We want a folding egg-shaped quadcopter for the toy range, about 100,000 a year. It's for kids and parents who fly in the living room or in the garden on a calm day. Today's small drones get broken in the school bag, blades first, so shut it should be a plain egg that stands up by itself, with no blade in reach. Shut, keep it under 115 mm high and 70 mm across. It should open in one movement of one hand, with no more than 20 N, and stay shut when it's carried or set down. Folding it again can take longer.

In the air it holds its height by itself and sends a live picture to a phone. Keep it under 100 g. It runs on one built-in 3.7 V lithium cell, 18 W in hover, for five minutes. It charges from the 5 V USB lead we already stock, which has a two-way JST PH plug at 2.0 mm, in two hours at most. If a blade is blocked, all the motors must stop. Children will push an open arm up by its tip, so it has to take 8 N there, and I'd like it to survive a one-metre fall onto an open arm.

We're a plastics moulder with hand assembly benches. The toolmaker allows two slides in a mould at most, and I don't want wet glue on the line. Parts and assembly together should come to about 12 dollars, so that it can sell for 40.

**Design reasoning**

**Four motors inside an egg**

The hard part is the width. Four motors and propellers have to disappear into something under 70 mm across, along with a cell, a camera and electronics.

The cost aim settles the motors first. Brushless ones need a three-phase controller each; a brushed coreless motor needs one transistor and a diode. I take the 8.5 × 20 mm size at 17,000 rpm/V, driving the propeller directly.

If the arms fold against the outside of the body with the propellers facing inward, each side needs 5 mm of hub, 0.9 mm of gap and 20 mm of motor. At the 70 mm limit that leaves 18 mm for the body, and the blades stay in reach. So I make the arms from four strips of the egg's own skin and fold motors and propellers into the middle. Counting outward from the axis at pod height: hub nose at 1.65 mm, hub 5.05, gap 0.9, motor 20, and 1.8 to the outer skin. That makes 29.4 mm, which an egg 60 mm across and 96 mm long has at that height. I cut it flat underneath.

The middle is now full, so the rest goes round it. The cell stands at the rear, the camera board at the front, and the flight board lies under the crown. The cell's offset puts the centre of mass about 2.4 mm aft, which costs some thrust to trim.

**Thrust and the cell**

At 100 g the rotors would have almost no margin, so I work to 80 g: four arms at 7.7 g, shells and dome 25, cell 11, boards 6, stand, button and small parts 7, or 80 g. I estimate 0.27 N per rotor at 39,000 rpm. Turning that fast takes 39,000/17,000 = 2.3 V, plus 2.1 A × 0.33 Ω = 0.7 V, so 3.0 V at the motor. A cell resting at 3.7 V still delivers that through its leads. Four rotors give 1.08 N against 0.78 N of weight, a ratio of 1.4.

The estimated hover current is 4.9 A, so 420 mAh lasts 0.086 h. The cell is 16 × 8.5 mm and 43 mm long with its protection circuit.

**Open by spring, held by thrust**

With the hinges at the foot, thrust would fold the arms: 0.27 N × 38 mm = 10 N mm, nearly all that a small spring holds, so each arm would need a flight lock. I put the hinges at the top. The arms swing up by 83 degrees, the propellers hang below them, and thrust presses each arm's tail onto a wall of the upper shell.

A small geared motor at each hinge would open them too, but four drives don't fit the price. A torsion spring of 0.6 mm wire sits round each 2 mm steel pin and gives about 12 N mm open and 27 N mm shut. The open arm weighs on it with 0.075 N × 38 mm = 2.9 N mm.

The rotor sits 38 mm from the pin. Folded, the lower blade then ends 2.5 mm above the latch, so the arm can't carry it much further out. Open, a 48 mm propeller clears the shell by about 1.8 mm; every further millimetre of diameter would take half a millimetre of that.

The 8 N push at the tip is the worst steady load on the hinge. The tip is 67 mm from the pin and the tail bears only 3.2 mm behind it, so the tail presses with 8 × 67/3.2 = 170 N and the pin pulls up with about 175 N. Open cradles can't hold that alone. The dome therefore has saddles over the pins, and 1.5 mm bulkheads tie them to its four screws.

**One push for latch and switch**

The arms' free ends meet at the bottom, so the release is there too: a 9 mm button between the feet. A button on the crown would need a hole through the middle of the flight board. With the stand itself as the release, 12 mJ would open the egg, which is a 15 mm drop onto the feet, and so would about 10 N on the feet in a bag. So two screws fix the stand to the lower shell, and the button ends 6 mm above the table. The stand has a round rim, nearly 22 mm wide inside, that reaches 2 mm below the button: a fingertip goes in, but a flat surface or the long edge of a book stays out.

An acetal slider has four fingers, each with a loop over the hook of one arm. Shutting an arm lifts only its own finger by 0.85 mm, so the arms close one at a time. Over about 8 mm of finger 0.8 mm thick that is 1.5 × 0.8 × 0.85/8² = 1.6 % strain, which suits acetal. Pushing the button lifts all four: 0.65 mm of idle stroke, then release at 1.5 mm, and a stop at 1.9 mm. The return spring holds the button out with 1.9 N/mm × 3.5 mm = 6.7 N.

A 1.5 mm steel rod carries the slider's 1.25 mm up the axis, 0.9 mm from the hub noses, to a switch under the flight board. A silicone cap takes up the surplus travel. A short push only opens the arms; a one-second push switches the power.

**Seams, moulds and the bench**

At this volume the shells, dome, arms, covers, bezel, stand and button are injection moulded in ABS. The skin is 1.0 mm thick on the body and 1.2 mm on the arms. The egg parts at its widest line, where both halves draw freely, and again at the height of the hinge pins, so that the pins press in from above. Each shell needs two slides, for the snaps. One arm mould serves all four places. The propellers are polypropylene, which bends where ABS would chip; two turn each way, so they need two shapes.

The flight board carries a barometer for holding height, an inertial sensor, the radio, a 0.3 A charger, and a current shunt for each motor. A blocked blade drives its current to the 2.5 A limit at low duty, and the processor then cuts all four. Holding the switch for three seconds resets the processor whatever its program does. The camera encodes its own picture, and a Wi-Fi processor on the camera board passes the frames on.

Motor leads run under a cover in the arm, over the hinge spring, and in a slack loop to a plug. The leads of cell and camera board come up through the deck; the charge leads stay under the dome.

On the bench, each arm gets its motor, cover, spring and pin. The flight board is screwed into the upper shell. Each arm then slides in above its cradles, which winds the spring on a ramp, and is pressed down. Cell and camera go in from below, held by squeezed self-adhesive pads and by slots. The dome follows, with four screws from inside. The lower half, with its latch, button and stand already fitted, snaps on and takes two screws. Propellers go on last and pull off for replacement. To change an arm, the lower half and then the dome come off.

**Against the brief**

- Size shut: met, 103.5 mm high against 115, and 60.3 mm across the lens rim against 70.
- Standing shut with no blade in reach: met. The arms close their slots to within about 1 mm, and the feet reach 25 mm from the axis. The line between two of them runs 19 mm from it, and the centre of mass lies only 2.4 mm off.
- Mass: met as drawn, 80 g against 100 g. The larger cell, egg and propellers that the next point asks for have to share the 20 g left, which is still to be worked out.
- Five minutes at 18 W: missed once any reserve is kept. 4.9 A × 3.7 V = 18 W and 5.1 minutes, but that empties the cell and leaves no reserve. The cell must be a larger one, which its bay can't hold, so the egg must grow within your 70 and 115 mm, and the propellers with it, to carry the added weight on 18 W. A flight down to the cell's cut-off has to show that cell and propellers are large enough, and charging will take longer.
- Opening under 20 N: to be tested. The return spring takes 9.5 N at release; the switch and squeezed cap add to it. With the thumb on the button and the fingers on the crown, one hand has to span 97.5 mm. Trials have to show that small hands can do that, or can hold the egg in another way and press the button without blocking the arms.
- Staying shut: met when standing and when set down, since the table meets only the fixed feet and the button stays 6 mm above it. Carried in a bag: missed. A pen or the corner of a book can still get inside the rim, and about 10 N on the button opens the egg. The release must get a second catch that a fingertip frees and these don't. Trials have to show that nothing narrow reaches the button in a packed bag and opens it.
- 8 N at the tip: to be tested. I estimate about 9 N, with local yielding; the dome's screws lie in the same load path and belong in the test.
- One-metre fall onto an open arm: missed. The fall brings 0.78 J; a force rising to 9 N would need 170 mm of give. The arm can break, but it can be replaced; the test at the tip has to go on until something breaks, to show that the dome and upper shell outlast the arm. A hinge that gives way would have to hold 8 N and let go before 9 N, which is too narrow for moulded parts, so I ask you: is a replaceable arm enough here?
- Charging: the stocked lead fits. The time is to be tested; 420 mAh at 0.3 A is 84 minutes plus the final taper. The charger's current has to be chosen anew if the larger cell would take over two hours.
- Height hold, picture and blocked-blade stop: to be tested.
- Two slides and no wet glue: met. Each shell takes two slides, the arm two for its pin holes and hook, and the pads are self-adhesive.
- 12 dollars: not costed. Brushed motors, springs instead of hinge drives and one arm mould serve it, but parts and bench time have to be priced before release.

Two more weak spots come with the layout. A landing faster than roughly half a metre per second can swing the arms down far enough for the blades to touch the shell, so the larger egg needs stronger hinge springs or more room beside the blades. And the user has to turn each blade in line with its slot before folding.

The model that follows still has the 420 mAh cell, the egg and propellers sized for that cell, a release without the second catch, and blades that can touch the shell in a fast landing. I won't release it for tooling until all of these are changed and I have your answer about the fall, since a no would change the arm and its hinge.

design.py (build123d, millimetres) builds the pieces and their assembly, and ends with product, the parts list, where each made piece names the folder of its shop programs. Its other words: bodies: what moves as one, the first standing still; joins: how the copies of a body hold; joints: a tree, each at 0 in the pose drawn; after: joints that move first; lifted: off the floor for this move; flexible: thin and springy; stops: copies that meet at the end of a range; followers: pushed along until they touch; springs: their two ends; cables: drawn only; order: each copy with the way it comes from, and how far; show: about six seconds of the product at work; bends: pressed aside as the other moves; yearly: how many are made in a year; spec: the ratings, loads, sizes and flows of such a product; drives: what moves each axis; balances: it walks, flies, swims or balances. Part 1 of 2:

FILE: design.py
"""Folding egg quadcopter. Four strips of the egg's skin are its arms; a button between its feet frees them."""

import functools
import math

from build123d import *


# ---- The egg
EGG_R, EGG_HALF_H = 30, 48
WAIST_Z, SEAM_Z, BOTTOM_Z = 55.5, 84.3, 13.4
SKIN, WALL, RIB, INNER_R, DRAFT, BOSS_DRAFT = 1.0, 1.2, 0.9, 0.5, 0.6, 1
GRIP = 0.1  # press fits in plastic bear on ribs or flats, which crush by this much
ARM_ANGLES = {"rear right": 45, "rear left": 135, "front left": 225, "front right": 315}

# ---- Slots: (half width, height) where the outline turns; the foot is a half round
SLOT_ROWS = [(4.3, 98), (4.65, 65.5), (6.1, 56.5), (5.5, 30), (5.95, 23.4)]
SLOT_BLEND, SLOT_EDGE_R = 10, 0.4
NOTCH_TOP_Z = 91.8
RETURN_BEYOND, RETURN_END_Z, CHEEK_END_Z, RETURN_Y = 0.8, 66.5, 80, 6.3  # the slots' side walls reach a little deeper than the arms
GUIDE_TOP_Z = 27.5  # below this the side walls run on to the middle and brace the panels
GUIDE_HALF_W, GUIDE_FLARE_X = 4.5, (8, 13.8)  # they narrow, and keep a folded blade within 2 degrees of its slot
CELL_BAY_X, CAMERA_BAY_X, BAY_LEAD_IN = 14.2, 19.5, (0.45, 1.5)  # walls of the rear and front bay, from these depths to the skin

# ---- Hinge
HINGE_X, OPEN_ANGLE = 17, 83
PIN_D, PIN_LENGTH, LUG_HOLE, ROD_CHAMFER = 2, 13, 2.15, 0.2
CRADLE_LENGTH, CRADLE_HALF_W, CRADLE_DEPTH, CRADLE_RISE, CRADLE_LEAD_IN = 5.4, 7.6, 2.2, 0.6, 0.25  # the pin is pressed in
SADDLE_LENGTH, SADDLE_HALF_W = 3.6, 6.7  # the dome's seats on the pins
BULKHEAD_T, BULKHEAD_HALF_W = 1.5, 9.3
BACK_WALL_X, STOP_RISE = 14.3, 0.7  # the arm's tail lands on the slot's back wall
SPRING_WIRE, SPRING_R, SPRING_TURNS, SPRING_PITCH, SPRING_PRELOAD = 0.6, 2.1, 8, 0.62, 65  # holds four times the open arm's weight
SPRING_ARM_LEG, SPRING_ARM_SLOPE, SPRING_FIXED_LEG, SPRING_FIXED_SLOPE = 7, 19.6, 9, 16.5
# A ramp on the back wall winds the spring's fixed leg as the arm is slid in and pressed down
RAMP_FACE, RAMP_FOOT_Z, RAMP_Y = [(14.4, 85), (14.48, 80), (15, 78), (18.2, 74.3)], 73.6, (-3.6, -1.6)
RAMP_GUSSET_X = 10  # its back runs up under the well's floor, and braces it against the wound spring

# ---- Arm, drawn shut: x outward, z up
ARM_GAP, ARM_ROOT_Z, ARM_SIDE, ARM_EDGE_R = 0.2, 90.9, 1.1, 0.6
ARM_UNDER_R, ARM_UNDER_HALF_H = 26.5, 43.5
LUG_R, LUG_WEB_Z, LUG_WEB_R = 2.3, 79.3, 9
GROOVE_ROWS = [(5.2, 47), (3.3, 53), (2.9, 59), (1.5, 67)]  # (half width, height): toward the hinge the side walls thicken to a groove for the leads
SPRING_ROOM_HALF_W, SPRING_ROOM_Z = 3.05, (81.4, 86.9)
POD_Z, POD_MOUTH_X = 46.3, 7.6
POD_D, POD_FREE = 10.5, 17
POD_RIBS, POD_RIB_W, POD_LEAD_IN = 4, 0.5, 2  # straight crush ribs grip the motor in the drafted bore
TONGUE_W, TONGUE_LENGTH, TONGUE_SLIT, TONGUE_FACE_R = 2.1, 8, 0.9, 4.28  # springy part of the pod's mouth; one slit runs to the floor and takes the leads
POD_BARB_W, POD_BARB_T, POD_BARB_CATCH, POD_BARB_GAP = 1.5, 0.7, 0.5, 0.15  # on the tongue, behind the motor's rim
LEAD_ROOM_W, LEAD_ROOM_BELOW = 5.4, 1.2  # pocket behind the motor's end cap
WINDOW_W, WINDOW_R, WINDOW_FLOOR_X = 2.2, (3.5, 6.3), 26
HOOK_W, HOOK_END_X, HOOK_LOW_Z, HOOK_TOP_Z = 3.4, 9.3, 17.85, 18.85
BARB_LENGTH, BARB_H, ARM_FOOT_X = 1.5, 1.0, 13.4
COVER_T, COVER_GRIP_Z, COVER_END_Z = 1.1, 71, 75  # its narrow end is pressed into the groove
PEG_D, PEG_Z, PEG_BOSS_D = 1.5, 56, 3.6

# ---- Coreless motor 8520 and propeller
MOTOR_D, MOTOR_LENGTH = 8.5, 20
SHAFT_D, SHAFT_OUT = 1.0, 4.7
PROP_D = 48
PROP_PITCH, BLADE_SLOPE_MAX, BLADE_EDGE, BLADE_T = 22, 0.42, 0.5, 0.9
HUB_D, HUB_GAP, HUB_ABOVE, HUB_BELOW = 3.6, 0.9, 1.15, 3.9
# Radius, leading and trailing edge, and the drop that takes the root under the pod
BLADE_ROWS = [(0.8, 1.2, 1.2, 0.55), (3, 1.4, 1.5, 0.55), (6, 2.4, 2.7, 0.4), (10, 3.4, 3.6, 0.05), (15, 3.9, 4, 0), (20, 3.7, 3.9, 0), (24.3, 3.3, 3.3, 0)]
BLADE_ANGLES = {"rear right": -52, "rear left": 33, "front left": 56, "front right": 0}

# ---- Waist: the front pair of snaps are the eyes
EYE_X, EYE_Z, EYE_R, EYE_W = 8.8, 59.3, 1.65, 1.5
TAB_W, TAB_TOP_Z, TAB_INNER_R, SNAP_CATCH = 4.6, 62.6, 27.6, 0.5
SLIDE_MARK = 0.12
LOCATOR_W, LOCATOR_TOP_Z = 2, 58.5
LIP_W, LIP_ANGLE, LIP_INNER_R, LIP_TIP_Z = 1.6, 26.2, 27.3, 52.5  # two lips of each upper panel back the lower panel's rim
TIE_X, TIE_D, TIE_TUBE_D, TIE_BORE, TIE_SOCKET = 13.9, 3.3, 5.5, 3.6, 1.5  # two posts of the upper shell are screwed to the lower one

# ---- Camera
BEZEL_D, BEZEL_BORE, BEZEL_PROUD, BEZEL_BODY, BEZEL_SETBACK = 8.4, 6.6, 0.25, (10.2, 12.4), 0.8
BEZEL_LEAD_IN = (0.8, 1.3)
CAMERA_SIDE, CAMERA_BASE, CAMERA_BACK_Y = 8, 2.5, 23.5
BARREL_D, BARREL_LENGTH, LENS_D = 6.2, 4, 2
CAMERA_BOARD_W, CAMERA_BOARD_H, CAMERA_BOARD_Y, BOARD_T = 21.4, 36, 21.2, 0.8
BOARD_RIB_X, BOARD_TONGUE, BOARD_PLAY, BOARD_SEAT, BOARD_LEAD_IN = 6.3, 1.5, 0.3, 2.5, 0.9
FLEX_SOCKET_AT, FLEX_SOCKET = (0, 10.5), (16.1, 5.6, 2)  # 24 ways at 0.5 mm
LINK_HOLES_AT, WIFI_ANTENNA_AT = (0, 17.2), (3.5, -17.5)

# ---- Pouch cell 851640, 43 long with the protection circuit on its sealed end, and its charge socket
CELL_W, CELL_T, CELL_H, CELL_HEAD, CELL_EDGE_R, CELL_Y = 16, 8.5, 37, (15, 5, 6), 2, 21.6
CELL_RIB_X, CELL_RIB_Y, CELL_PAD_Z = 4.2, 17.9, 63.5
CHARGE_BODY, CHARGE_WALL, CHARGE_FRONT_Y = (5.9, 6, 4.5), 0.5, 21.4  # JST PH header B2B-PH-K
CHARGE_MOUTH_DEPTH, CHARGE_PIN, CHARGE_PIN_RISE, CHARGE_TAIL = 4.4, 0.5, 1.7, 2
CELL_WINDOW, LINK_WINDOW = (8.4, 5.1, 14.65), (7.6, 3.6, 19.1)  # width, depth, distance from the axis
BAROMETER_PAD, CAMERA_PAD, CELL_PAD, CELL_PAD_GAP, PAD_CORNER_R = (5, 5, 2), (7, 7, 2), (12, 7, 2), 1.4, 0.5

# ---- Flight board in its well; the board's axes point along the arms
FLIGHT_HALF, FLIGHT_CORNER, FLIGHT_REAR, FLIGHT_Z = 13, 15.7, 12.4, 82
WELL_FLOOR_Z, WELL_GAP = 78.3, 0.3
FLIGHT_SCREW = 9.2  # on a diagonal of the board
MOTOR_SOCKET_AT, CELL_SOCKET_AT, LINK_SOCKET_R, CHARGE_HOLES_AT = (6.6, 4.6), (0.8, 3.9), 13.4, (-1, 11)
BAROMETER_AT, RADIO_ANTENNA_AT = (3.1, 10.1), (11.3, -5.3)
PIPE_AT, PIPE_D, PIPE_HEAD, PIPE_LENGTH, PIPE_SEAT_Z = (-2.2, 8.8), 2, (2.8, 0.8), 16.5, 100.3  # status and charge light, behind the dome's crown
PIPE_HOLE, PIPE_RIB = 2.2, (0.3, 2)  # four crush ribs under its head hold it
SIGNAL_PITCH, POWER_PITCH = 1.25, 2.0
THIN_LEAD, MOTOR_LEAD, CHARGE_LEAD, CELL_LEAD, ANTENNA = 0.7, 0.8, 0.8, 1.3, 0.6
SOCKET_DEPTH, SOCKET_H, SOCKET_FLOOR, PLUG_PROUD, PLUG_GRIP = 3.2, 4.2, 1.5, 1.5, 0.03
SWITCH_BODY, SWITCH_BUTTON, SWITCH_TRAVEL = (4.2, 2.8, 1.4), (1.6, 0.5), 0.25  # C&K KMR2

# ---- Tapping screws
SCREW_D, SCREW_PITCH, SCREW_LENGTH, SCREW_HEAD_D, SCREW_HEAD_H, SCREW_FLANGE = 1.7, 0.64, 5, 3.2, 1.4, (5, 0.5)
PILOT_D, CLEAR_D, BOSS_D = 1.35, 1.9, 3.6
DOME_SCREW_X, DOME_SCREW_Y = 19, 4.5

# ---- Stand, release and latch
BASE_R, BASE_LOW_Z, BASE_GAP = 12, 8.8, 2.2
RELEASE_TRAVEL = 1.9  # the release button's sleeve lands on the cup's ceiling
IDLE_TRAVEL = 0.65  # the button slides this far on the slider's spigot before it lifts it
BASE_TOP_Z = BOTTOM_Z - BASE_GAP
LEG_W, KNEE_R = 4.2, 6
KNEE_MARK_X, KNEE_MARK_D, KNEE_MARK_DEPTH = 18.8, 2.8, 0.1  # each knee bears the mark of an ejector pin
LEG_OVER, LEG_UNDER = [(14.5, BASE_TOP_Z), (20.2, 9.3), (25, 0)], [(22.2, 0), (18.3, 7.1), (13.6, BASE_LOW_Z)]
CUP_BORE_R, CUP_TOP_Z, SLIDE_GAP = 4.65, 18.9, 0.2
STAND_SCREW_Y, RIM_LOW_Z, RELEASE_LOW_Z = 8.4, 4, 6  # the stand's rim reaches below the release button and keeps broad things off it
STEM_D, STEM_FLATS, SPIGOT_D, SLIDER_HUB_D = 4.4, 3.5, 3.1, 6
FINGER_W, FINGER_T, CATCH_GAP, CATCH_PLAY, CATCH_LENGTH = 3, 0.8, 0.15, 0.35, 1.5
LOOP_W, LOOP_RAIL = 5, 1.1  # each finger ends in a loop that drops over its barb
ROD_D, ROD_FOOT_Z, ROD_BOSS_TOP_Z, ROD_GUIDE_Z, ROD_GUIDE_D = 1.5, 19, 24, 75, 3.7
# The rod's silicone cap closes the switch after 1.25 of the release button's stroke and takes up the rest
CAP_D, CAP_SOLID, CAP_SOCKET, CAP_GAP = 3, 3.5, 3, 0.35
RETURN_WIRE, RETURN_OUTER, RETURN_COILS, RETURN_FREE = 0.6, 6.4, 3.5, 10

# ---- Places that follow from these
DECK_Z = SEAM_Z - WALL
CRADLE_TOP_Z = SEAM_Z + CRADLE_RISE
TIE_FOOT_Z = GUIDE_TOP_Z - TIE_SOCKET
LATCH_TRAVEL = RELEASE_TRAVEL - IDLE_TRAVEL
SLEEVE_TOP_Z = CUP_TOP_Z - WALL - RELEASE_TRAVEL
WELL_HALF, WELL_CORNER = FLIGHT_HALF + WELL_GAP, FLIGHT_CORNER + WELL_GAP
FLIGHT_TOP_Z = FLIGHT_Z + BOARD_T
PILOT_FLOOR_Z = FLIGHT_TOP_Z - SCREW_LENGTH - 1
CELL_TOP_Z, CELL_LOW_Z = WAIST_Z + CELL_H / 2 + CELL_HEAD[2], WAIST_Z - CELL_H / 2
CHARGE_REAR_Y, CHARGE_TOP_Z = CHARGE_FRONT_Y - CHARGE_BODY[1], SEAM_Z + CHARGE_BODY[2]
FINGER_Z = HOOK_TOP_Z + CATCH_GAP
CATCH_X = HOOK_END_X + BARB_LENGTH + CATCH_PLAY
BUTTON_Z = FLIGHT_Z - SWITCH_BODY[2] - SWITCH_BUTTON[1]
ROD_LENGTH = BUTTON_Z - CAP_GAP - CAP_SOLID - ROD_FOOT_Z
RETURN_FITTED = CUP_TOP_Z - WALL - BASE_TOP_Z
DOME_SCREWS = [(i * DOME_SCREW_X, j * DOME_SCREW_Y) for i in (1, -1) for j in (1, -1)]
BOARD_SCREWS = [(i * FLIGHT_SCREW * math.sqrt(2), 0) for i in (1, -1)]
TIES = [(i * TIE_X, 0) for i in (1, -1)]
STAND_SCREWS = [(0, j * STAND_SCREW_Y) for j in (1, -1)]
SLOT_PLACES = [Rot(0, 0, a) for a in ARM_ANGLES.values()]
FRONT_AND_REAR = [Rot(0, 0, 0), Rot(0, 0, 180)]
SIDES = [Rot(0, 0, 90), Rot(0, 0, 270)]
FLIGHT_PLACE = Pos(0, 0, FLIGHT_Z) * Rot(0, 0, 45)
CAMERA_BOARD_PLACE = Pos(0, -CAMERA_BOARD_Y, WAIST_Z) * Rot(90, 0, 0)
HINGE = Pos(HINGE_X, 0, SEAM_Z)
SWING_OPEN = HINGE * Rot(0, -OPEN_ANGLE, 0) * HINGE.inverse()
POD_MOUTH = Plane((POD_MOUTH_X, 0, POD_Z), x_dir=(0, 0, -1), z_dir=(1, 0, 0)).location
POD_BARB_X = POD_MOUTH_X - POD_BARB_GAP
PROP_SEAT = POD_MOUTH * Pos(0, 0, -HUB_GAP - HUB_ABOVE)
FOOT = (Align.CENTER, Align.CENTER, Align.MIN)
FAR = 40
LEAN = math.tan(math.radians(DRAFT))


# ---- Shapes that several pieces share
@functools.cache
def egg(inset=0.0, seam=90):
    """The egg's body, less inset all round."""
    with BuildPart() as body:
        with BuildSketch(Plane.XZ.rotated((0, 0, seam))):
            with Locations((0, WAIST_Z)):
                Ellipse(EGG_R - inset, EGG_HALF_H - inset)
            with Locations((-FAR, WAIST_Z)):
                Rectangle(2 * FAR, 4 * FAR, mode=Mode.SUBTRACT)
        revolve(axis=Axis.Z)
    return body.part


def hollow(low_z, top_z):
    """The room inside the wall between two heights, its corners rounded."""
    with BuildPart() as room:
        add(egg(SKIN))
        add(block(zs=(low_z, top_z)), mode=Mode.INTERSECT)
        fillet(room.faces().filter_by(GeomType.PLANE).edges(), INNER_R)
    return room.part


def egg_radius(z, inset=0.0):
    return (EGG_R - inset) * math.sqrt(1 - ((z - WAIST_Z) / (EGG_HALF_H - inset)) ** 2)


def block(xs=(-FAR, FAR), ys=(-FAR, FAR), zs=(0, 3 * FAR)):
    """A box between the given limits."""
    (x0, x1), (y0, y1), (z0, z1) = sorted(xs), sorted(ys), sorted(zs)
    return Solid.make_box(x1 - x0, y1 - y0, z1 - z0, Plane((x0, y0, z0)))


def rib(xs, ys, tip_z, root_z):
    """A drafted rib with the given size at its tip."""
    with BuildPart() as body:
        with BuildSketch(Plane.XY.offset(tip_z)):
            with Locations((sum(xs) / 2, sum(ys) / 2)):
                Rectangle(abs(xs[1] - xs[0]), abs(ys[1] - ys[0]))
        grown = 2 * LEAN * abs(root_z - tip_z)
        with BuildSketch(Plane.XY.offset(root_z)):
            with Locations((sum(xs) / 2, sum(ys) / 2)):
                Rectangle(abs(xs[1] - xs[0]) + grown, abs(ys[1] - ys[0]) + grown)
        loft(ruled=True)
    return body.part


def post(at, d, tip_z, root_z, draft=BOSS_DRAFT):
    """A drafted boss or core pin with the diameter d at its tip."""
    height = abs(root_z - tip_z)
    return Solid.make_cone(d / 2, d / 2 + math.tan(math.radians(draft)) * height, height, Plane((*at, tip_z), z_dir=(0, 0, root_z - tip_z)))


def crush_hole(d):
    """A square hole whose flats grip a round pin of the diameter d."""
    with BuildSketch() as hole:
        RectangleRounded(d - GRIP, d - GRIP, d / 5)
    return hole.sketch


def prism(plane, points, start, end):
    """A polygon on a plane, drawn out along its normal from start to end."""
    with BuildPart() as body:
        with BuildSketch(plane.offset(start)):
            with BuildLine():
                Polyline(points, close=True)
            make_face()
        extrude(amount=end - start, dir=plane.z_dir)
    return body.part


def turned(points, seam=45):
    """A (radius, height) polygon revolved about the egg's axis."""
    with BuildPart() as body:
        with BuildSketch(Plane.XZ.rotated((0, 0, seam))):
            with BuildLine():
                Polyline(points, close=True)
            make_face()
        revolve(axis=Axis.Z)
    return body.part


def slot_half_width(z):
    (w0, z0), (w1, z1) = next(pair for pair in zip(SLOT_ROWS, SLOT_ROWS[1:]) if z >= pair[1][1] or pair[1] == SLOT_ROWS[-1])
    return w0 + (w1 - w0) * (z - z0) / (z1 - z0)


def slot_outline(inset=0.0, top_z=SLOT_ROWS[0][1]):
    """A slot seen from outside, less inset at its sides and foot."""
    side = [(slot_half_width(top_z) - inset, top_z), *((w - inset, z) for w, z in SLOT_ROWS[1:])]
    with BuildSketch() as outline:
        with BuildLine():
            edge = Polyline([*((-w, z) for w, z in reversed(side)), *side])
            TangentArc(edge @ 1, edge @ 0, tangent=edge % 1)
        make_face()
        fillet(outline.vertices().filter_by_position(Axis.Y, SLOT_ROWS[-2][1] - 1, SLOT_ROWS[1][1] + 1), SLOT_BLEND)
    return outline.sketch


@functools.cache
def slot(top_z=SLOT_ROWS[0][1], start_x=BACK_WALL_X):
    """The room of one slot, along +x."""
    with BuildPart() as room:
        with BuildSketch(Plane.YZ.offset(start_x)):
            add(slot_outline(0, top_z))
        extrude(amount=FAR - start_x, dir=(1, 0, 0))
    return room.part


def slot_walls(face_y, tip_z, root_z, start_x):
    """The block from which a slot's two side walls are cut; they stand face_y from its middle at their tip and thicken toward the root."""
    tip = face_y + RIB
    root = tip + LEAN * abs(root_z - tip_z)
    return prism(Plane.YZ, [(-tip, tip_z), (tip, tip_z), (root, root_z), (-root, root_z)], start_x, FAR)


def blade_channel(top_z, wall=0.0):
    """The room between a slot's walls in the lower shell, which narrows toward the middle; with wall, their outside."""
    near, far = GUIDE_FLARE_X
    with BuildPart() as room:
        for z in (BOTTOM_Z, top_z):
            more = wall + LEAN * (GUIDE_TOP_Z - z) * (1 if wall else -1)
            narrow, wide = GUIDE_HALF_W + more, RETURN_Y - LEAN * (WAIST_Z - GUIDE_TOP_Z) + more
            side = [(0, narrow), (near, narrow), (far, wide), (FAR, wide)]
            with BuildSketch(Plane.XY.offset(z)):
                Polygon(*((x, -y) for x, y in side), *reversed(side), align=None)
        loft(ruled=True)
    return room.part


BAYS = [(Rot(0, 0, ARM_ANGLES["rear right"]), CELL_BAY_X), (Rot(0, 0, ARM_ANGLES["front left"]), CAMERA_BAY_X)]  # the slots whose +y side is a bay's wall


@functools.cache
def skin():
    """The egg with its four slots; dome and shells are cut from it."""
    with BuildPart() as body:
        add(egg())
        with Locations(SLOT_PLACES):
            add(slot(NOTCH_TOP_Z, BACK_WALL_X - RIB / 2), mode=Mode.SUBTRACT)
        rims = body.faces().filter_by(GeomType.REVOLUTION)[0].inner_wires()
        fillet(rims.edges().filter_by_position(Axis.Z, 0, NOTCH_TOP_Z - 0.1), SLOT_EDGE_R)
    return body.part


@functools.cache
def eyes(width):
    """Both crescents of the rear panel, drawn out along -y."""
    with BuildPart() as body:
        with BuildSketch(Plane.XZ.offset(-FAR)):
            with BuildLine(mode=Mode.PRIVATE) as arc:
                CenterArc((0, 0), EYE_R, 10, 160)
            with Locations((EYE_X, EYE_Z), (-EYE_X, EYE_Z)):
                SlotArc(arc.edge(), width)
        extrude(amount=FAR / 2, dir=(0, -1, 0))
    return body.part


def tab_bands(zs, spare=0.0):
    """Two upright bands of the rear panel, in which the snap tabs lie."""
    return [block((x - TAB_W / 2 - spare, x + TAB_W / 2 + spare), (FAR / 2, FAR), zs) for x in (EYE_X, -EYE_X)]


def lens_hole():
    return Solid.make_cylinder(BEZEL_D / 2 + 0.1, FAR / 2, Plane((0, -CAMERA_BACK_Y - 2, WAIST_Z), x_dir=(1, 0, 0), z_dir=(0, -1, 0)))


def holders(way):
    """Ribs that take one end of the cell and of the camera board; way is 1 above the waist, -1 below."""
    root_z = DECK_Z + WALL / 2 if way > 0 else BOTTOM_Z + WALL / 2
    cell_end = CELL_TOP_Z if way > 0 else CELL_LOW_Z - CELL_PAD_GAP
    board_end = WAIST_Z + way * (CAMERA_BOARD_H / 2 + BOARD_PLAY)
    seat_z = board_end - way * BOARD_SEAT
    tip_z = seat_z - way * 2 * BOARD_LEAD_IN
    # The upper notch grips the board; the lower one only guides it
    middle, half = -CAMERA_BOARD_Y - BOARD_T / 2, BOARD_T / 2 + (-GRIP / 4 if way > 0 else GRIP)
    notch = [(half, board_end), (half, seat_z), (half + BOARD_LEAD_IN, tip_z)]
    with BuildPart() as ribs:
        for x in (CELL_RIB_X, 0, -CELL_RIB_X):
            add(rib((x - SKIN / 2, x + SKIN / 2), (CELL_RIB_Y, EGG_R), cell_end, root_z))
        for x in (BOARD_RIB_X, -BOARD_RIB_X):
            add(rib((x - SKIN / 2, x + SKIN / 2), (2.2 - CAMERA_BOARD_Y, -EGG_R), tip_z, root_z))
        add(prism(Plane.YZ, [*((middle + y, z) for y, z in notch), *((middle - y, z) for y, z in reversed(notch))], -FAR, FAR), mode=Mode.SUBTRACT)
        add(egg(WALL / 2), mode=Mode.INTERSECT)
    return ribs.part


def waist_tab(way, inner_r, tip_z, xs):
    """A tab that reaches across the waist inside the rear panel of the other half; way is 1 if it points up."""
    outer, root_z = EGG_R - SKIN - 0.08, WAIST_Z - way * 19
    tip = min(egg_radius(tip_z, SKIN) - 0.1, outer - 0.4)
    with BuildPart() as body:
        add(turned([(inner_r, tip_z), (tip, tip_z), (outer, WAIST_Z + way), (outer + 0.02, WAIST_Z), (EGG_R, WAIST_Z), (EGG_R, root_z), (inner_r - LEAN * abs(tip_z - root_z), root_z)]))
        add(rib(xs, (FAR / 2, FAR), tip_z, root_z), mode=Mode.INTERSECT)
        add(egg(WALL / 2), mode=Mode.INTERSECT)
    return body.part


def cell_window():
    width, depth, y = CELL_WINDOW
    return rib((-width / 2, width / 2), (y - depth / 2, y + depth / 2), WELL_FLOOR_Z, SEAM_Z)


def charge_opening():
    return block((-CHARGE_BODY[0] / 2 - 0.1, CHARGE_BODY[0] / 2 + 0.1), (CHARGE_REAR_Y - 0.05, FAR), (0, CHARGE_TOP_Z + 0.05))


def board_outline(half, corner, rear=None):
    """A square along the arms with its corners cut at corner from the centre, the rear one at rear."""
    a, b = (c * math.sqrt(2) - half for c in (corner, rear or corner))
    return [(half, b), (b, half), (-a, half), (-half, a), (-half, -a), (-a, -half), (a, -half), (half, -a)]


def well(grow, low_z, top_z):
    """The flight board's well, grown by grow at its top and drafted toward its floor."""
    with BuildPart() as body:
        for z, more in ((top_z, grow), (low_z, grow - LEAN * (top_z - low_z))):
            with BuildSketch(Plane.XY.rotated((0, 0, 45)).offset(z)):
                Polygon(*board_outline(WELL_HALF + more, WELL_CORNER + more), align=None)
        loft(ruled=True)
        fillet(body.edges().group_by(Axis.Z)[0], INNER_R + max(grow, 0))
    return body.part


def stem_section(gap=0.0):
    """The slider's stem: round with two flats, which keep the slider from turning."""
    with BuildSketch() as section:
        Circle(STEM_D / 2 + gap)
        Rectangle(STEM_FLATS + 2 * gap, 2 * STEM_D, mode=Mode.INTERSECT)
    return section.sketch


# ---- Body
@functools.cache
def make_dome():
    cheek_top_z, saddle_x = SLOT_ROWS[0][1] - 1, HINGE_X - SADDLE_LENGTH / 2
    with BuildPart() as inner:
        with Locations(SLOT_PLACES):
            add(slot_walls(slot_half_width(SEAM_Z), SEAM_Z, cheek_top_z, saddle_x + BULKHEAD_T / 2))
            add(rib((saddle_x, saddle_x + SADDLE_LENGTH), (-SADDLE_HALF_W, SADDLE_HALF_W), SEAM_Z, cheek_top_z))
        for at in DOME_SCREWS:
            add(post(at, BOSS_D, SEAM_Z, NOTCH_TOP_Z + 2))
        # A bulkhead round each notch ties its cheeks together and takes the pin's lift to a screw
        with Locations(SLOT_PLACES):
            add(rib((saddle_x, saddle_x + BULKHEAD_T), (-BULKHEAD_HALF_W, BULKHEAD_HALF_W), SEAM_Z, cheek_top_z))
        with Locations(SLOT_PLACES):
            add(slot(NOTCH_TOP_Z, BACK_WALL_X - 1), mode=Mode.SUBTRACT)
        # Ribs over and behind the charge socket, and the light pipe's boss
        for side in (1, -1):
            x = side * (CHARGE_BODY[0] / 2 - 0.1)
            add(rib((x - side * SKIN, x), (CHARGE_REAR_Y - 1.3, EGG_R), CHARGE_TOP_Z - 2, WAIST_Z + EGG_HALF_H))
        add(post(PIPE_AT, PIPE_HEAD[0] + 2 * RIB, PIPE_SEAT_Z - 2, WAIST_Z + EGG_HALF_H))
        add(egg(WALL / 2), mode=Mode.INTERSECT)
    with BuildPart() as dome:
        add(skin())
        add(egg(SKIN), mode=Mode.SUBTRACT)
        add(block(zs=(0, SEAM_Z)), mode=Mode.SUBTRACT)
        add(inner.part)
        with Locations(SLOT_PLACES):
            # The cheeks step over the cradles, and their saddles hold the pins down
            add(block((HINGE_X - CRADLE_LENGTH, HINGE_X + CRADLE_LENGTH / 2 + 0.1), (-CRADLE_HALF_W - 0.1, CRADLE_HALF_W + 0.1), (0, CRADLE_TOP_Z + 0.05)), mode=Mode.SUBTRACT)
            add(HINGE * Rot(90, 0, 0) * Cylinder(PIN_D / 2 + 0.01, 2 * CRADLE_HALF_W, mode=Mode.PRIVATE), mode=Mode.SUBTRACT)
        for at in DOME_SCREWS:
            add(post(at, PILOT_D - 0.15, NOTCH_TOP_Z, SEAM_Z, DRAFT) & egg(SKIN + 0.1), mode=Mode.SUBTRACT)
        add(charge_opening(), mode=Mode.SUBTRACT)
        add(post(PIPE_AT, PIPE_HEAD[0] + 0.1, PIPE_SEAT_Z, WAIST_Z + EGG_HALF_H), mode=Mode.SUBTRACT)
        with Locations((*PIPE_AT, PIPE_SEAT_Z)):
            Hole(PIPE_HOLE / 2, 3)
    return dome.part


def spring_ramp():
    (_, top_z), *_, (toe_x, _) = RAMP_FACE
    gusset = [(RAMP_GUSSET_X, WELL_FLOOR_Z), (RAMP_GUSSET_X, WELL_FLOOR_Z + WALL / 2)]
    with BuildPart() as ramp:
        add(prism(Plane.XZ, [(WELL_HALF + 0.5, top_z), *RAMP_FACE, (toe_x, RAMP_FOOT_Z), (WELL_HALF + 0.5, RAMP_FOOT_Z), *gusset, (WELL_HALF + 0.4, WELL_FLOOR_Z + WALL / 2)], -FAR / 2, FAR / 2))
        add(rib((0, FAR), RAMP_Y, RAMP_FOOT_Z, top_z), mode=Mode.INTERSECT)
    return ramp.part


@functools.cache
def make_upper_shell():
    root_z = DECK_Z + WALL / 2
    with BuildPart() as wall:
        add(slot_walls(slot_half_width(RETURN_END_Z), RETURN_END_Z, root_z, BACK_WALL_X - RIB / 2))
        add(block(ys=(0, FAR)), mode=Mode.SUBTRACT)
        add(under_arm(-RETURN_BEYOND) - block(zs=(CHEEK_END_Z, SEAM_Z)), mode=Mode.SUBTRACT)
        add(rib((HINGE_X - CRADLE_LENGTH / 2 - 0.5, HINGE_X + CRADLE_LENGTH / 2), (-CRADLE_HALF_W, CRADLE_HALF_W), SEAM_Z - CRADLE_DEPTH, root_z))
        add(block((BACK_WALL_X, HINGE_X + CRADLE_LENGTH / 2), (-CRADLE_HALF_W, CRADLE_HALF_W), (SEAM_Z, CRADLE_TOP_Z)))
        add(slot(start_x=WELL_HALF), mode=Mode.SUBTRACT)
    with BuildPart() as walls:
        for place, start_x in BAYS:
            with Locations(place):
                add(wall.part)
                add(rib((start_x, FAR), (RETURN_Y, RETURN_Y + RIB), WAIST_Z, root_z))
        add(egg(WALL / 2), mode=Mode.INTERSECT)
        mirror(about=Plane.YZ)
    with BuildPart() as marks:
        add(tab_bands((WAIST_Z, TAB_TOP_Z + 0.2), 0.1))
        add(egg(-SLIDE_MARK), mode=Mode.INTERSECT)
        add(egg(WALL / 2), mode=Mode.SUBTRACT)
    with BuildPart() as cradle:
        with BuildSketch(Plane.XZ):
            half, mouth_z = (PIN_D - GRIP) / 2, CRADLE_RISE - CRADLE_LEAD_IN
            with Locations((HINGE_X, SEAM_Z)):
                Circle(half)
                Polygon((-half, 0), (half, 0), (half, mouth_z), (half + CRADLE_LEAD_IN, CRADLE_RISE), (-half - CRADLE_LEAD_IN, CRADLE_RISE), (-half, mouth_z), align=None)
        extrude(amount=PIN_LENGTH / 2 + 0.25, both=True)
    with BuildPart() as shell:
        add(skin())
        add(block(zs=(WAIST_Z, SEAM_Z)), mode=Mode.INTERSECT)
        add(hollow(BOTTOM_Z, DECK_Z), mode=Mode.SUBTRACT)
        add(well(BACK_WALL_X - WELL_HALF, WELL_FLOOR_Z, SEAM_Z))
        add(holders(1))
        add(walls.part)
        with Locations(SLOT_PLACES):
            add(block((WELL_HALF, BACK_WALL_X), (-SLOT_ROWS[0][0], SLOT_ROWS[0][0]), (SEAM_Z, SEAM_Z + STOP_RISE)))
            add(spring_ramp())
            add(cradle.part, mode=Mode.SUBTRACT)
        add(well(0, WELL_FLOOR_Z + WALL, SEAM_Z), mode=Mode.SUBTRACT)
        # Lips behind the lower panels, and the posts that tie the halves together
        with Locations([Rot(0, 0, 90 * k + side * LIP_ANGLE) for k in range(4) for side in (1, -1)]):
            add(waist_tab(-1, LIP_INNER_R, LIP_TIP_Z, (-LIP_W / 2, LIP_W / 2)))
        for at in TIES:
            add(post(at, TIE_D, TIE_FOOT_Z, WELL_FLOOR_Z + WALL / 2, DRAFT))
            add(post(at, PILOT_D - 0.1, TIE_FOOT_Z + SCREW_LENGTH, TIE_FOOT_Z), mode=Mode.SUBTRACT)
        # Ramped ribs press the cell into its bay by its pad
        face_y = CELL_Y + CELL_T / 2 + CELL_PAD_GAP
        press = prism(Plane.YZ, [(EGG_R, WAIST_Z), (face_y, WAIST_Z + 4.5), (face_y - LEAN * (DECK_Z - WAIST_Z), DECK_Z), (EGG_R, DECK_Z)], -FAR, FAR) & egg(WALL / 2)
        for x in (CELL_RIB_X, -CELL_RIB_X):
            add(press & rib((x - RIB / 2, x + RIB / 2), (0, FAR), WAIST_Z, DECK_Z))
        # Bosses of the flight board and the dome's screw holes
        for at in BOARD_SCREWS:
            add(post(at, BOSS_D, FLIGHT_Z, WELL_FLOOR_Z + WALL / 2))
            add(post(at, BOSS_D, PILOT_FLOOR_Z - WALL, WELL_FLOOR_Z + WALL / 2))
            add(post(at, PILOT_D - 0.14, PILOT_FLOOR_Z, FLIGHT_Z), mode=Mode.SUBTRACT)
        with Locations(SLOT_PLACES):
            add(rib((FLIGHT_HALF - 0.6, WELL_HALF + 0.3), (-RIB / 2, RIB / 2), FLIGHT_Z, WELL_FLOOR_Z + WALL / 2))
        with Locations([(*at, SEAM_Z) for at in DOME_SCREWS]):
            Hole(CLEAR_D / 2, WALL)
        # Guide of the push rod with its lead-in
        add(post((0, 0), ROD_GUIDE_D + 2.2, ROD_GUIDE_Z, WELL_FLOOR_Z + WALL / 2))
        bore = ROD_GUIDE_D / 2
        add(turned([(0, ROD_GUIDE_Z), (bore + 0.6, ROD_GUIDE_Z), (bore + 0.04, ROD_GUIDE_Z + 1.2), (bore, WELL_FLOOR_Z + WALL), (0, WELL_FLOOR_Z + WALL)]), mode=Mode.SUBTRACT)
        # Ways for the plugs of cell and camera board
        add(cell_window(), mode=Mode.SUBTRACT)
        width, depth, y = LINK_WINDOW
        add(block((-width / 2, width / 2), (-y - depth / 2, -y + depth / 2), (DECK_Z, SEAM_Z)), mode=Mode.SUBTRACT)
        # Cheeks beside the charge socket and a sill in front of it
        half = CHARGE_BODY[0] / 2
        for side in (1, -1):
            add(block((side * (half + 0.1), side * (half + 1.1)), (CHARGE_FRONT_Y - 3.7, CHARGE_FRONT_Y - 1), (SEAM_Z, SEAM_Z + 2.4)))
        add(block((-half, half), (CHARGE_FRONT_Y + 0.05, CHARGE_FRONT_Y + 1.25), (SEAM_Z, SEAM_Z + CHARGE_WALL)))
        # Snap windows in the fields that their slides leave
        with Locations(FRONT_AND_REAR):
            add(marks.part)
            add(eyes(EYE_W) - egg(SKIN + 0.3), mode=Mode.SUBTRACT)
        add(lens_hole(), mode=Mode.SUBTRACT)
    return shell.part


@functools.cache
def make_lower_shell():
    root_z, back_y = BOTTOM_Z + WALL / 2, RETURN_Y + RIB
    with BuildPart() as side_wall:
        add(rib((BACK_WALL_X, FAR), (-back_y, 0), WAIST_Z, root_z))
        add(under_arm(-RETURN_BEYOND), mode=Mode.SUBTRACT)
        # A web ties the screw's tube to the wall
        x = TIE_X / math.sqrt(2)
        add(rib((x - 0.5, x + 1.5), (-x, 0), GUIDE_TOP_Z - TIE_SOCKET, root_z))
    with BuildPart() as walls:
        across, down = BAY_LEAD_IN
        lead_in = prism(Plane.YZ, [(back_y - across, WAIST_Z), (back_y + across, WAIST_Z), (back_y + across, WAIST_Z - 2 * down)], 0, FAR)
        for place, start_x in BAYS:
            with Locations(place):
                add(side_wall.part)
                add(rib((start_x, FAR), (0, back_y), WAIST_Z, root_z) - lead_in)
        mirror(about=Plane.YZ)
        with Locations(SLOT_PLACES):
            add(blade_channel(GUIDE_TOP_Z, RIB))
        with Locations(SLOT_PLACES):
            add(blade_channel(WAIST_Z + 1), mode=Mode.SUBTRACT)
        for at in TIES:
            add(post(at, TIE_TUBE_D, GUIDE_TOP_Z, root_z, DRAFT))
        add(egg(WALL / 2, 0), mode=Mode.INTERSECT)
    with BuildPart() as barbs:
        add(eyes(EYE_W - 0.3))
        crest, ramp_z = egg_radius(EYE_Z, SKIN) + SNAP_CATCH, EYE_Z + EYE_R - 0.6
        add(turned([(TAB_INNER_R + 0.4, WAIST_Z), (crest, WAIST_Z), (crest, ramp_z), (crest - 0.7, ramp_z + 1.4), (TAB_INNER_R + 0.4, ramp_z + 1.4)]), mode=Mode.INTERSECT)
    with BuildPart() as shell:
        add(skin())
        add(block(zs=(BOTTOM_Z, WAIST_Z)), mode=Mode.INTERSECT)
        add(hollow(BOTTOM_Z + WALL, SEAM_Z), mode=Mode.SUBTRACT)
        add(walls.part)
        add(holders(-1))
        for x in (EYE_X, -EYE_X):
            with Locations(FRONT_AND_REAR):
                add(waist_tab(1, TAB_INNER_R, TAB_TOP_Z, (x - TAB_W / 2, x + TAB_W / 2)))
            with Locations(SIDES):
                add(waist_tab(1, TAB_INNER_R, LOCATOR_TOP_Z, (x - LOCATOR_W / 2, x + LOCATOR_W / 2)))
        with Locations(FRONT_AND_REAR):
            add(barbs.part)
        add(lens_hole(), mode=Mode.SUBTRACT)
        # Funnelled sockets for the upper shell's posts, and the wells of their screws
        socket = TIE_D / 2 + 0.08
        with Locations(TIES):
            add(turned([(0, TIE_FOOT_Z), (socket, TIE_FOOT_Z), (socket + 0.02, TIE_FOOT_Z + 0.6), (socket + 0.6, GUIDE_TOP_Z), (0, GUIDE_TOP_Z)]), mode=Mode.SUBTRACT)
            add(post((0, 0), TIE_BORE, TIE_FOOT_Z - WALL, BOTTOM_Z, DRAFT), mode=Mode.SUBTRACT)
        with Locations([(*at, TIE_FOOT_Z) for at in TIES]):
            Hole(CLEAR_D / 2, WALL)
        # Cup for the return spring, its webs to the walls, and the ribs that the shut hooks stop against
        add(post((0, 0), 2 * CUP_BORE_R + 2.2, CUP_TOP_Z, root_z))
        with PolarLocations(0, 4):
            add(rib((CUP_BORE_R + 0.5, GUIDE_HALF_W * math.sqrt(2) + 1.1), (-1, 1), CUP_TOP_Z - 0.2, root_z))
        with Locations(SLOT_PLACES):
            add(rib((CUP_BORE_R + 0.5, HOOK_END_X - 0.02), (-WALL / 2, WALL / 2), HOOK_TOP_Z - 0.15, root_z))
        add(post((0, 0), 2 * CUP_BORE_R, CUP_TOP_Z - WALL, BOTTOM_Z), mode=Mode.SUBTRACT)
        with BuildSketch(Plane.XY.rotated((0, 0, 45)).offset(CUP_TOP_Z)):
            add(stem_section(SLIDE_GAP / 2))
        extrude(amount=-WALL, mode=Mode.SUBTRACT)
        # Bosses for the stand's screws
        for at in STAND_SCREWS:
            add(post(at, BOSS_D, BOTTOM_Z + SCREW_LENGTH + RIB, root_z))
            add(post(at, PILOT_D - 0.1, BOTTOM_Z + SCREW_LENGTH, BOTTOM_Z), mode=Mode.SUBTRACT)
    return shell.part


@functools.cache
def make_bezel():
    seat = Plane((0, -CAMERA_BACK_Y - CAMERA_BASE, WAIST_Z), x_dir=(1, 0, 0), z_dir=(0, -1, 0))
    front = EGG_R + BEZEL_PROUD - CAMERA_BACK_Y - CAMERA_BASE
    half, (back, along) = BEZEL_BODY[1] / 2, BEZEL_LEAD_IN
    edge_r = egg_radius(WAIST_Z + half - along, SKIN) - back
    with BuildPart() as bezel:
        with BuildSketch(seat.offset(BEZEL_SETBACK - CAMERA_BASE)):
            RectangleRounded(*BEZEL_BODY, 0.8)
        extrude(amount=front + 1, taper=BOSS_DRAFT)
        add(egg(SKIN + 0.02), mode=Mode.INTERSECT)
        # The shells' rims ride up these bevels and squeeze the camera's pad
        add(turned([(0, WAIST_Z - half - along), (edge_r - back, WAIST_Z - half - along), (edge_r + back * half / along, WAIST_Z),
                    (edge_r - back, WAIST_Z + half + along), (0, WAIST_Z + half + along)]), mode=Mode.INTERSECT)
        with BuildSketch(seat.offset(front)):
            Circle(BEZEL_D / 2)
        extrude(amount=-front + 1, taper=-BOSS_DRAFT)
        with BuildSketch(seat):
            Circle(BEZEL_BORE / 2 - 0.05)
        extrude(amount=front, taper=-BOSS_DRAFT, mode=Mode.SUBTRACT)
        fillet(bezel.edges().group_by(Axis.Y)[0], 0.3)
        with BuildSketch(seat):
            Rectangle(CAMERA_SIDE - GRIP / 2, CAMERA_SIDE - GRIP / 2)
        extrude(amount=-CAMERA_BASE, mode=Mode.SUBTRACT)
        chamfer(bezel.faces().sort_by(Axis.Y)[-1].inner_wires().edges(), 0.3)
    return bezel.part


# ---- Arm
def arm_under_x(z):
    return ARM_UNDER_R * math.sqrt(1 - ((z - WAIST_Z) / ARM_UNDER_HALF_H) ** 2)


@functools.cache
def arm_strip(inset, top_z=ARM_ROOT_Z):
    """The arm's outline drawn out along x with draft."""
    with BuildPart() as strip:
        with BuildSketch(Plane.YZ.offset(HOOK_END_X + 3)):
            add(slot_outline(inset, top_z))
        extrude(amount=EGG_R - HOOK_END_X, dir=(1, 0, 0), taper=DRAFT)
    return strip.part


@functools.cache
def under_arm(grow=0.0):
    """All that lies inside the lower edge of the arm's side walls."""
    with BuildPart() as room:
        with BuildSketch(Plane.XZ):
            with Locations((0, WAIST_Z)):
                Ellipse(ARM_UNDER_R + grow, ARM_UNDER_HALF_H + grow, rotation=180)
        extrude(amount=FAR / 2, both=True)
    return room.part


@functools.cache
def arm_relief():
    """What is cut from under the arm: the curve of its side walls, less the hinge lugs and the tail."""
    tail = [(SWING_OPEN.inverse() * Pos(x, 0, SEAM_Z + STOP_RISE)).position for x in (HINGE_X - 12, HINGE_X)]
    flank = (SWING_OPEN.inverse() * Pos(BACK_WALL_X + 0.2, 0, SEAM_Z + STOP_RISE)).position
    touch = lambda degrees: (HINGE_X + LUG_R * math.cos(math.radians(degrees)), SEAM_Z + LUG_R * math.sin(math.radians(degrees)))
    with BuildPart() as room:
        with BuildSketch(Plane.XZ) as outline:
            with Locations((0, WAIST_Z)):
                Ellipse(ARM_UNDER_R, ARM_UNDER_HALF_H, rotation=180)
            with Locations((0, LUG_WEB_Z)):
                Rectangle(2 * FAR, FAR, align=(Align.CENTER, Align.MIN), mode=Mode.SUBTRACT)
            with BuildLine():
                Polyline(touch(240), (arm_under_x(LUG_WEB_Z), LUG_WEB_Z), (0, LUG_WEB_Z), (0, tail[0].Z), (tail[0].X, tail[0].Z), (flank.X, flank.Z), touch(115))
                ThreePointArc(touch(115), touch(180), touch(240))
            make_face()
            fillet(outline.vertices().sort_by_distance((arm_under_x(LUG_WEB_Z), LUG_WEB_Z))[0], LUG_WEB_R)
        extrude(amount=FAR / 2, both=True)
    return room.part


def drafted_along_x(side):
    """An outline of (half width, height) rows, drawn out along x with the arm's draft; the rows hold at the hinge."""
    with BuildPart() as body:
        for x in (HOOK_END_X + 3, EGG_R + 1):
            less = LEAN * (x - HINGE_X)
            rows = [(w - less, z + less * ((k == 0) - (k == len(side) - 1))) for k, (w, z) in enumerate(side)]
            with BuildSketch(Plane.YZ.offset(x)):
                Polygon(*rows, *((-w, z) for w, z in reversed(rows)), align=None)
        loft(ruled=True)
    return body.part


@functools.cache
def arm_channel():
    """The hollow under the arm's skin: full width beyond the pod, a groove toward the hinge, and the spring's room."""
    wide, groove, (low_z, top_z) = SLOT_ROWS[2][0], GROOVE_ROWS[-1][0], SPRING_ROOM_Z
    with BuildPart() as room:
        add(drafted_along_x([(wide, BOTTOM_Z), (wide, GROOVE_ROWS[0][1] - 2), *GROOVE_ROWS, (groove, SLOT_ROWS[0][1])]))
        add(arm_strip(ARM_GAP + ARM_SIDE, SLOT_ROWS[0][1]), mode=Mode.INTERSECT)
        add(drafted_along_x([(SPRING_ROOM_HALF_W, low_z), (SPRING_ROOM_HALF_W, top_z)]))
        add(egg(WALL, 180), mode=Mode.INTERSECT)
    return room.part


def arm_window():
    """The window over the pod's wall: the way of the motor leads, and of the core that forms the pod's barb."""
    inner, outer = WINDOW_R
    run = WINDOW_FLOOR_X - POD_BARB_X
    face = TONGUE_FACE_R + LEAN * run
    with BuildPart() as window:
        with BuildSketch(Plane.YZ.offset(WINDOW_FLOOR_X)):
            with Locations((0, POD_Z + (inner + outer) / 2)):
                Rectangle(WINDOW_W, outer - inner)
        extrude(amount=EGG_R + 1 - WINDOW_FLOOR_X, taper=-DRAFT)
        with BuildSketch(Plane.YZ.offset(WINDOW_FLOOR_X)):
            with Locations((0, POD_Z + (inner + face) / 2)):
                Rectangle(WINDOW_W, face - inner)
        extrude(amount=-run, taper=DRAFT)
    return window.part


def pod_core():
    """The pod's drafted bore, less its crush ribs; the slits beside its tongue; and the leads' pocket in its floor."""
    depth = EGG_R - POD_MOUTH_X
    with BuildPart() as pocket:
        with BuildSketch(Plane.XY.offset(MOTOR_LENGTH)):
            Circle(MOTOR_D / 2 - 0.15)
            with Locations((LEAD_ROOM_BELOW, 0)):
                Rectangle(MOTOR_D, LEAD_ROOM_W, align=(Align.MAX, Align.CENTER), mode=Mode.INTERSECT)
        extrude(amount=depth - MOTOR_LENGTH)
    slit = lambda side, length: rib((-POD_D / 2 - 1, -MOTOR_D / 2 + 1.5), (side * TONGUE_W / 2, side * (TONGUE_W / 2 + TONGUE_SLIT)), length, 0)
    with BuildPart() as core:
        with Locations(POD_MOUTH):
            add(post((0, 0), MOTOR_D - GRIP / 2, MOTOR_LENGTH, 0, DRAFT))
        with BuildSketch(Plane(POD_MOUTH).offset(POD_LEAD_IN)):
            with PolarLocations((MOTOR_D - GRIP) / 2 + 0.5, POD_RIBS, 180 / POD_RIBS):
                Rectangle(1, POD_RIB_W)
        extrude(amount=MOTOR_LENGTH, mode=Mode.SUBTRACT)
        add(POD_MOUTH * slit(-1, TONGUE_LENGTH))
        add(POD_MOUTH * slit(1, depth) & egg(RIB, 180))
        add(POD_MOUTH * pocket.part & egg(RIB, 180))
    return core.part

@functools.cache
def make_arm():
    barb_x, barb_z, root_x, end_x = HOOK_END_X + BARB_LENGTH, HOOK_TOP_Z + BARB_H, arm_under_x(HOOK_TOP_Z + BARB_H), HINGE_X + 4
    with BuildPart() as hook:
        add(prism(Plane.XZ, [(HOOK_END_X, HOOK_LOW_Z), (end_x, HOOK_LOW_Z - 0.35), (end_x, barb_z + 0.25), (root_x, barb_z + 0.1), (arm_under_x(HOOK_TOP_Z), HOOK_TOP_Z),
                             (barb_x, HOOK_TOP_Z), (barb_x, barb_z), (barb_x - 0.3, barb_z), (HOOK_END_X, HOOK_TOP_Z - 0.1)], -HOOK_W, HOOK_W))
        add(prism(Plane.XY, [(HOOK_END_X, -HOOK_W / 2), (end_x, -HOOK_W / 2 - 0.25), (end_x, HOOK_W / 2 + 0.25), (HOOK_END_X, HOOK_W / 2)], 0, FAR), mode=Mode.INTERSECT)
    with BuildPart() as inner:
        # Pod, the cover's peg, and the hook with the pad that it stands on
        with Locations(POD_MOUTH):
            add(post((0, 0), POD_D, 0, POD_FREE, DRAFT))
            add(post((0, 0), POD_D + 2 * LEAN * POD_FREE, POD_FREE, EGG_R - POD_MOUTH_X))
        with BuildSketch(Plane.YZ.offset(arm_under_x(PEG_Z) + 0.1)):
            with Locations((0, PEG_Z)):
                Circle(PEG_D / 2)
        extrude(amount=4)
        add(hook.part)
        add(egg(WALL / 2, 180), mode=Mode.INTERSECT)
    with BuildPart() as arm:
        add(arm_strip(ARM_GAP))
        add(egg(0, 180), mode=Mode.INTERSECT)
        skin = arm.faces().filter_by(GeomType.REVOLUTION)[0]
        fillet(skin.edges().filter_by_position(Axis.Z, 0, ARM_ROOT_Z - 1), ARM_EDGE_R)
        add(arm_relief(), mode=Mode.SUBTRACT)
        add(block((0, ARM_FOOT_X), zs=(0, HOOK_TOP_Z)), mode=Mode.SUBTRACT)
        add(arm_channel(), mode=Mode.SUBTRACT)
        # The seat of the spring's leg between the lugs' webs
        add(under_arm() & drafted_along_x([(SPRING_ROOM_HALF_W, LUG_WEB_Z - 1), (SPRING_ROOM_HALF_W, SEAM_Z)]), mode=Mode.SUBTRACT)
        add(inner.part)
        add(pod_core(), mode=Mode.SUBTRACT)
        tip_z, back_z, end_x = POD_Z + MOTOR_D / 2 - POD_BARB_CATCH, POD_Z + POD_D / 2 - 0.1, POD_BARB_X - POD_BARB_T
        root_x = POD_MOUTH_X + TONGUE_LENGTH
        add(prism(Plane.XZ, [(root_x, tip_z), (root_x, back_z), (POD_MOUTH_X, back_z), (end_x, back_z - 0.2), (end_x, tip_z + POD_BARB_CATCH), (POD_BARB_X - 0.2, tip_z)], -POD_BARB_W / 2, POD_BARB_W / 2))
        add(arm_window(), mode=Mode.SUBTRACT)
        with BuildSketch(Plane.XZ):
            with Locations((HINGE_X, SEAM_Z)):
                Circle(LUG_HOLE / 2)
        extrude(amount=FAR, both=True, mode=Mode.SUBTRACT)
    return arm.part


@functools.cache
def make_wire_cover():
    play, groove = 0.1, GROOVE_ROWS[-1][0]
    with BuildPart() as cover:
        add(drafted_along_x([*((w - play, z) for w, z in GROOVE_ROWS[1:]), (groove - play, COVER_GRIP_Z - 1), (groove + GRIP / 3, COVER_GRIP_Z), (groove + GRIP / 3, COVER_END_Z)]))
        add(under_arm(COVER_T), mode=Mode.INTERSECT)
        with BuildSketch(Plane.YZ.offset(arm_under_x(PEG_Z) - 1)):
            with Locations((0, PEG_Z)):
                Circle(PEG_BOSS_D / 2)
        extrude(amount=5)
        add(egg(WALL + 0.02, 180), mode=Mode.INTERSECT)
        add(under_arm(), mode=Mode.SUBTRACT)
        with BuildSketch(Plane.YZ):
            with Locations((0, PEG_Z)):
                add(crush_hole(PEG_D))
        extrude(amount=FAR, mode=Mode.SUBTRACT)
    return cover.part


def blade_slope(r):
    return min(PROP_PITCH / (2 * math.pi * r), BLADE_SLOPE_MAX)


@functools.cache
def propeller():
    """Turns anticlockwise seen from +z, and pulls that way."""
    with BuildPart() as blade:
        for r, lead, trail, drop in BLADE_ROWS:
            slope, low = blade_slope(r), -BLADE_EDGE / 2
            crown = (lead - trail) / 2
            with BuildSketch(Plane.YZ.offset(r).shift_origin((r, 0, -drop))):
                with BuildLine():
                    Polyline((lead, slope * lead - low), (lead, slope * lead + low), (-trail, -slope * trail + low), (-trail, -slope * trail - low))
                    ThreePointArc((-trail, -slope * trail - low), (crown, slope * crown + low + BLADE_T), (lead, slope * lead - low))
                make_face()
        loft()
        Cylinder(PROP_D / 2, 10, rotation=(0, 0, 90), mode=Mode.INTERSECT)
    with BuildPart() as prop:
        with BuildSketch(Plane.YZ):
            with BuildLine():
                ball = (HUB_D / 2 - 0.03, HUB_D / 2 - HUB_BELOW)
                side = Polyline((0, -HUB_BELOW), (0, HUB_ABOVE), (HUB_D / 2 - 0.02, HUB_ABOVE), (HUB_D / 2, -BLADE_ROWS[0][3]), ball)
                TangentArc(side @ 0, ball, tangent=(1, 0))
            make_face()
        revolve(axis=Axis.Z)
        with PolarLocations(0, 2):
            add(blade.part)
        with BuildSketch(Plane.XY.offset(HUB_ABOVE)):
            add(crush_hole(SHAFT_D))
        extrude(amount=HUB_GAP - SHAFT_OUT, mode=Mode.SUBTRACT)
    return prop.part


def make_propeller_a():
    return propeller()


def make_propeller_b():
    with BuildPart() as prop:
        add(propeller())
        mirror(about=Plane.XZ, mode=Mode.REPLACE)
    return prop.part


def round_rod(d, length):
    with BuildPart() as rod:
        Cylinder(d / 2, length, align=FOOT)
        chamfer(rod.edges().filter_by(GeomType.CIRCLE), ROD_CHAMFER)
    return rod.part


def make_hinge_pin():
    return round_rod(PIN_D, PIN_LENGTH)


SPRING_WRAP = 360 * SPRING_TURNS + 90 + SPRING_FIXED_SLOPE - SPRING_ARM_SLOPE
SPRING_WIDTH = SPRING_PITCH * SPRING_WRAP / 360
SPRING_SEAT = HINGE * Rot(-90, 0, 0) * Rot(0, 0, 180 - SPRING_FIXED_SLOPE) * Pos(0, 0, -SPRING_WIDTH / 2)


@functools.cache
def hinge_spring_path():
    """The wire's centre line: fixed leg, coil about z, arm leg."""
    with BuildLine() as path:
        coil = Helix(SPRING_PITCH, SPRING_WIDTH, SPRING_R)
        Line(coil @ 0 - Vector(0, SPRING_FIXED_LEG, 0), coil @ 0)
        Line(coil @ 1, coil @ 1 + Vector(0, SPRING_ARM_LEG, 0).rotate(Axis.Z, SPRING_WRAP))
    return path.wire()


def make_hinge_spring():
    path = hinge_spring_path()
    with BuildPart() as spring:
        with BuildSketch(Plane(path @ 0, z_dir=path % 0)):
            Circle(SPRING_WIRE / 2)
        sweep(path=path)
    return spring.part


# ---- Stand and latch; their x and y point along the arms
@functools.cache
def make_stand():
    with BuildPart() as leg:
        with BuildSketch(Plane.XZ) as side:
            with BuildLine():
                Polyline((BASE_R - 1, BASE_TOP_Z), *LEG_OVER, *LEG_UNDER, (BASE_R - 1, BASE_LOW_Z), close=True)
            make_face()
            fillet(side.vertices().filter_by_position(Axis.X, BASE_R, KNEE_R + BASE_R + 4), KNEE_R)
        extrude(amount=LEG_W, both=True)
        add(prism(Plane.YZ, [(-LEG_W / 2, 0), (LEG_W / 2, 0), (LEG_W / 2 + 0.2, BOTTOM_Z), (-LEG_W / 2 - 0.2, BOTTOM_Z)], 0, FAR), mode=Mode.INTERSECT)
        fillet([e for e in leg.edges() if abs(e.center().Y) > 1 and e.center().X > BASE_R - 0.9 and e.center().Z > 0.1], 0.35)
        add(post((KNEE_MARK_X, 0), KNEE_MARK_D, 0, BOTTOM_Z, DRAFT) - leg.part.moved(Pos(0, 0, -KNEE_MARK_DEPTH)), mode=Mode.SUBTRACT)
    with BuildPart() as stand:
        # A plate against the shell's flat, with the rim that guards the button
        add(post((0, 0), 2 * BASE_R - 0.2, RIM_LOW_Z, BOTTOM_Z, DRAFT))
        add(post((0, 0), 2 * (BASE_R - WALL - 0.1), BOTTOM_Z - WALL, RIM_LOW_Z), mode=Mode.SUBTRACT)
        fillet(stand.edges().filter_by(GeomType.CIRCLE).filter_by_position(Axis.Z, RIM_LOW_Z - 0.01, BOTTOM_Z - WALL + 0.01), 0.4)
        with PolarLocations(0, 4):
            add(leg.part)
        # The button's way and the screw holes
        with Locations((0, 0, BOTTOM_Z)):
            Hole(CUP_BORE_R + 0.1, WALL)
        with Locations((0, 0, BOTTOM_Z)), PolarLocations(STAND_SCREW_Y, 2, 45):
            Hole(CLEAR_D / 2, WALL)
    return stand.part


@functools.cache
def make_release_button():
    with BuildPart() as button:
        add(post((0, 0), 2 * (CUP_BORE_R - SLIDE_GAP), SLEEVE_TOP_Z, RELEASE_LOW_Z))
        # Room for the return spring above; below, a recess keeps the finger off the flange screw
        add(post((0, 0), RETURN_OUTER + 0.6, BASE_TOP_Z, SLEEVE_TOP_Z), mode=Mode.SUBTRACT)
        add(post((0, 0), SCREW_FLANGE[0] + 0.6, BASE_LOW_Z, RELEASE_LOW_Z), mode=Mode.SUBTRACT)
        fillet(button.edges().group_by(Axis.Z)[0], 0.4)
        with Locations((0, 0, BASE_TOP_Z)):
            Hole((SPIGOT_D + SLIDE_GAP + 0.1) / 2, BASE_TOP_Z - BASE_LOW_Z)
    return button.part
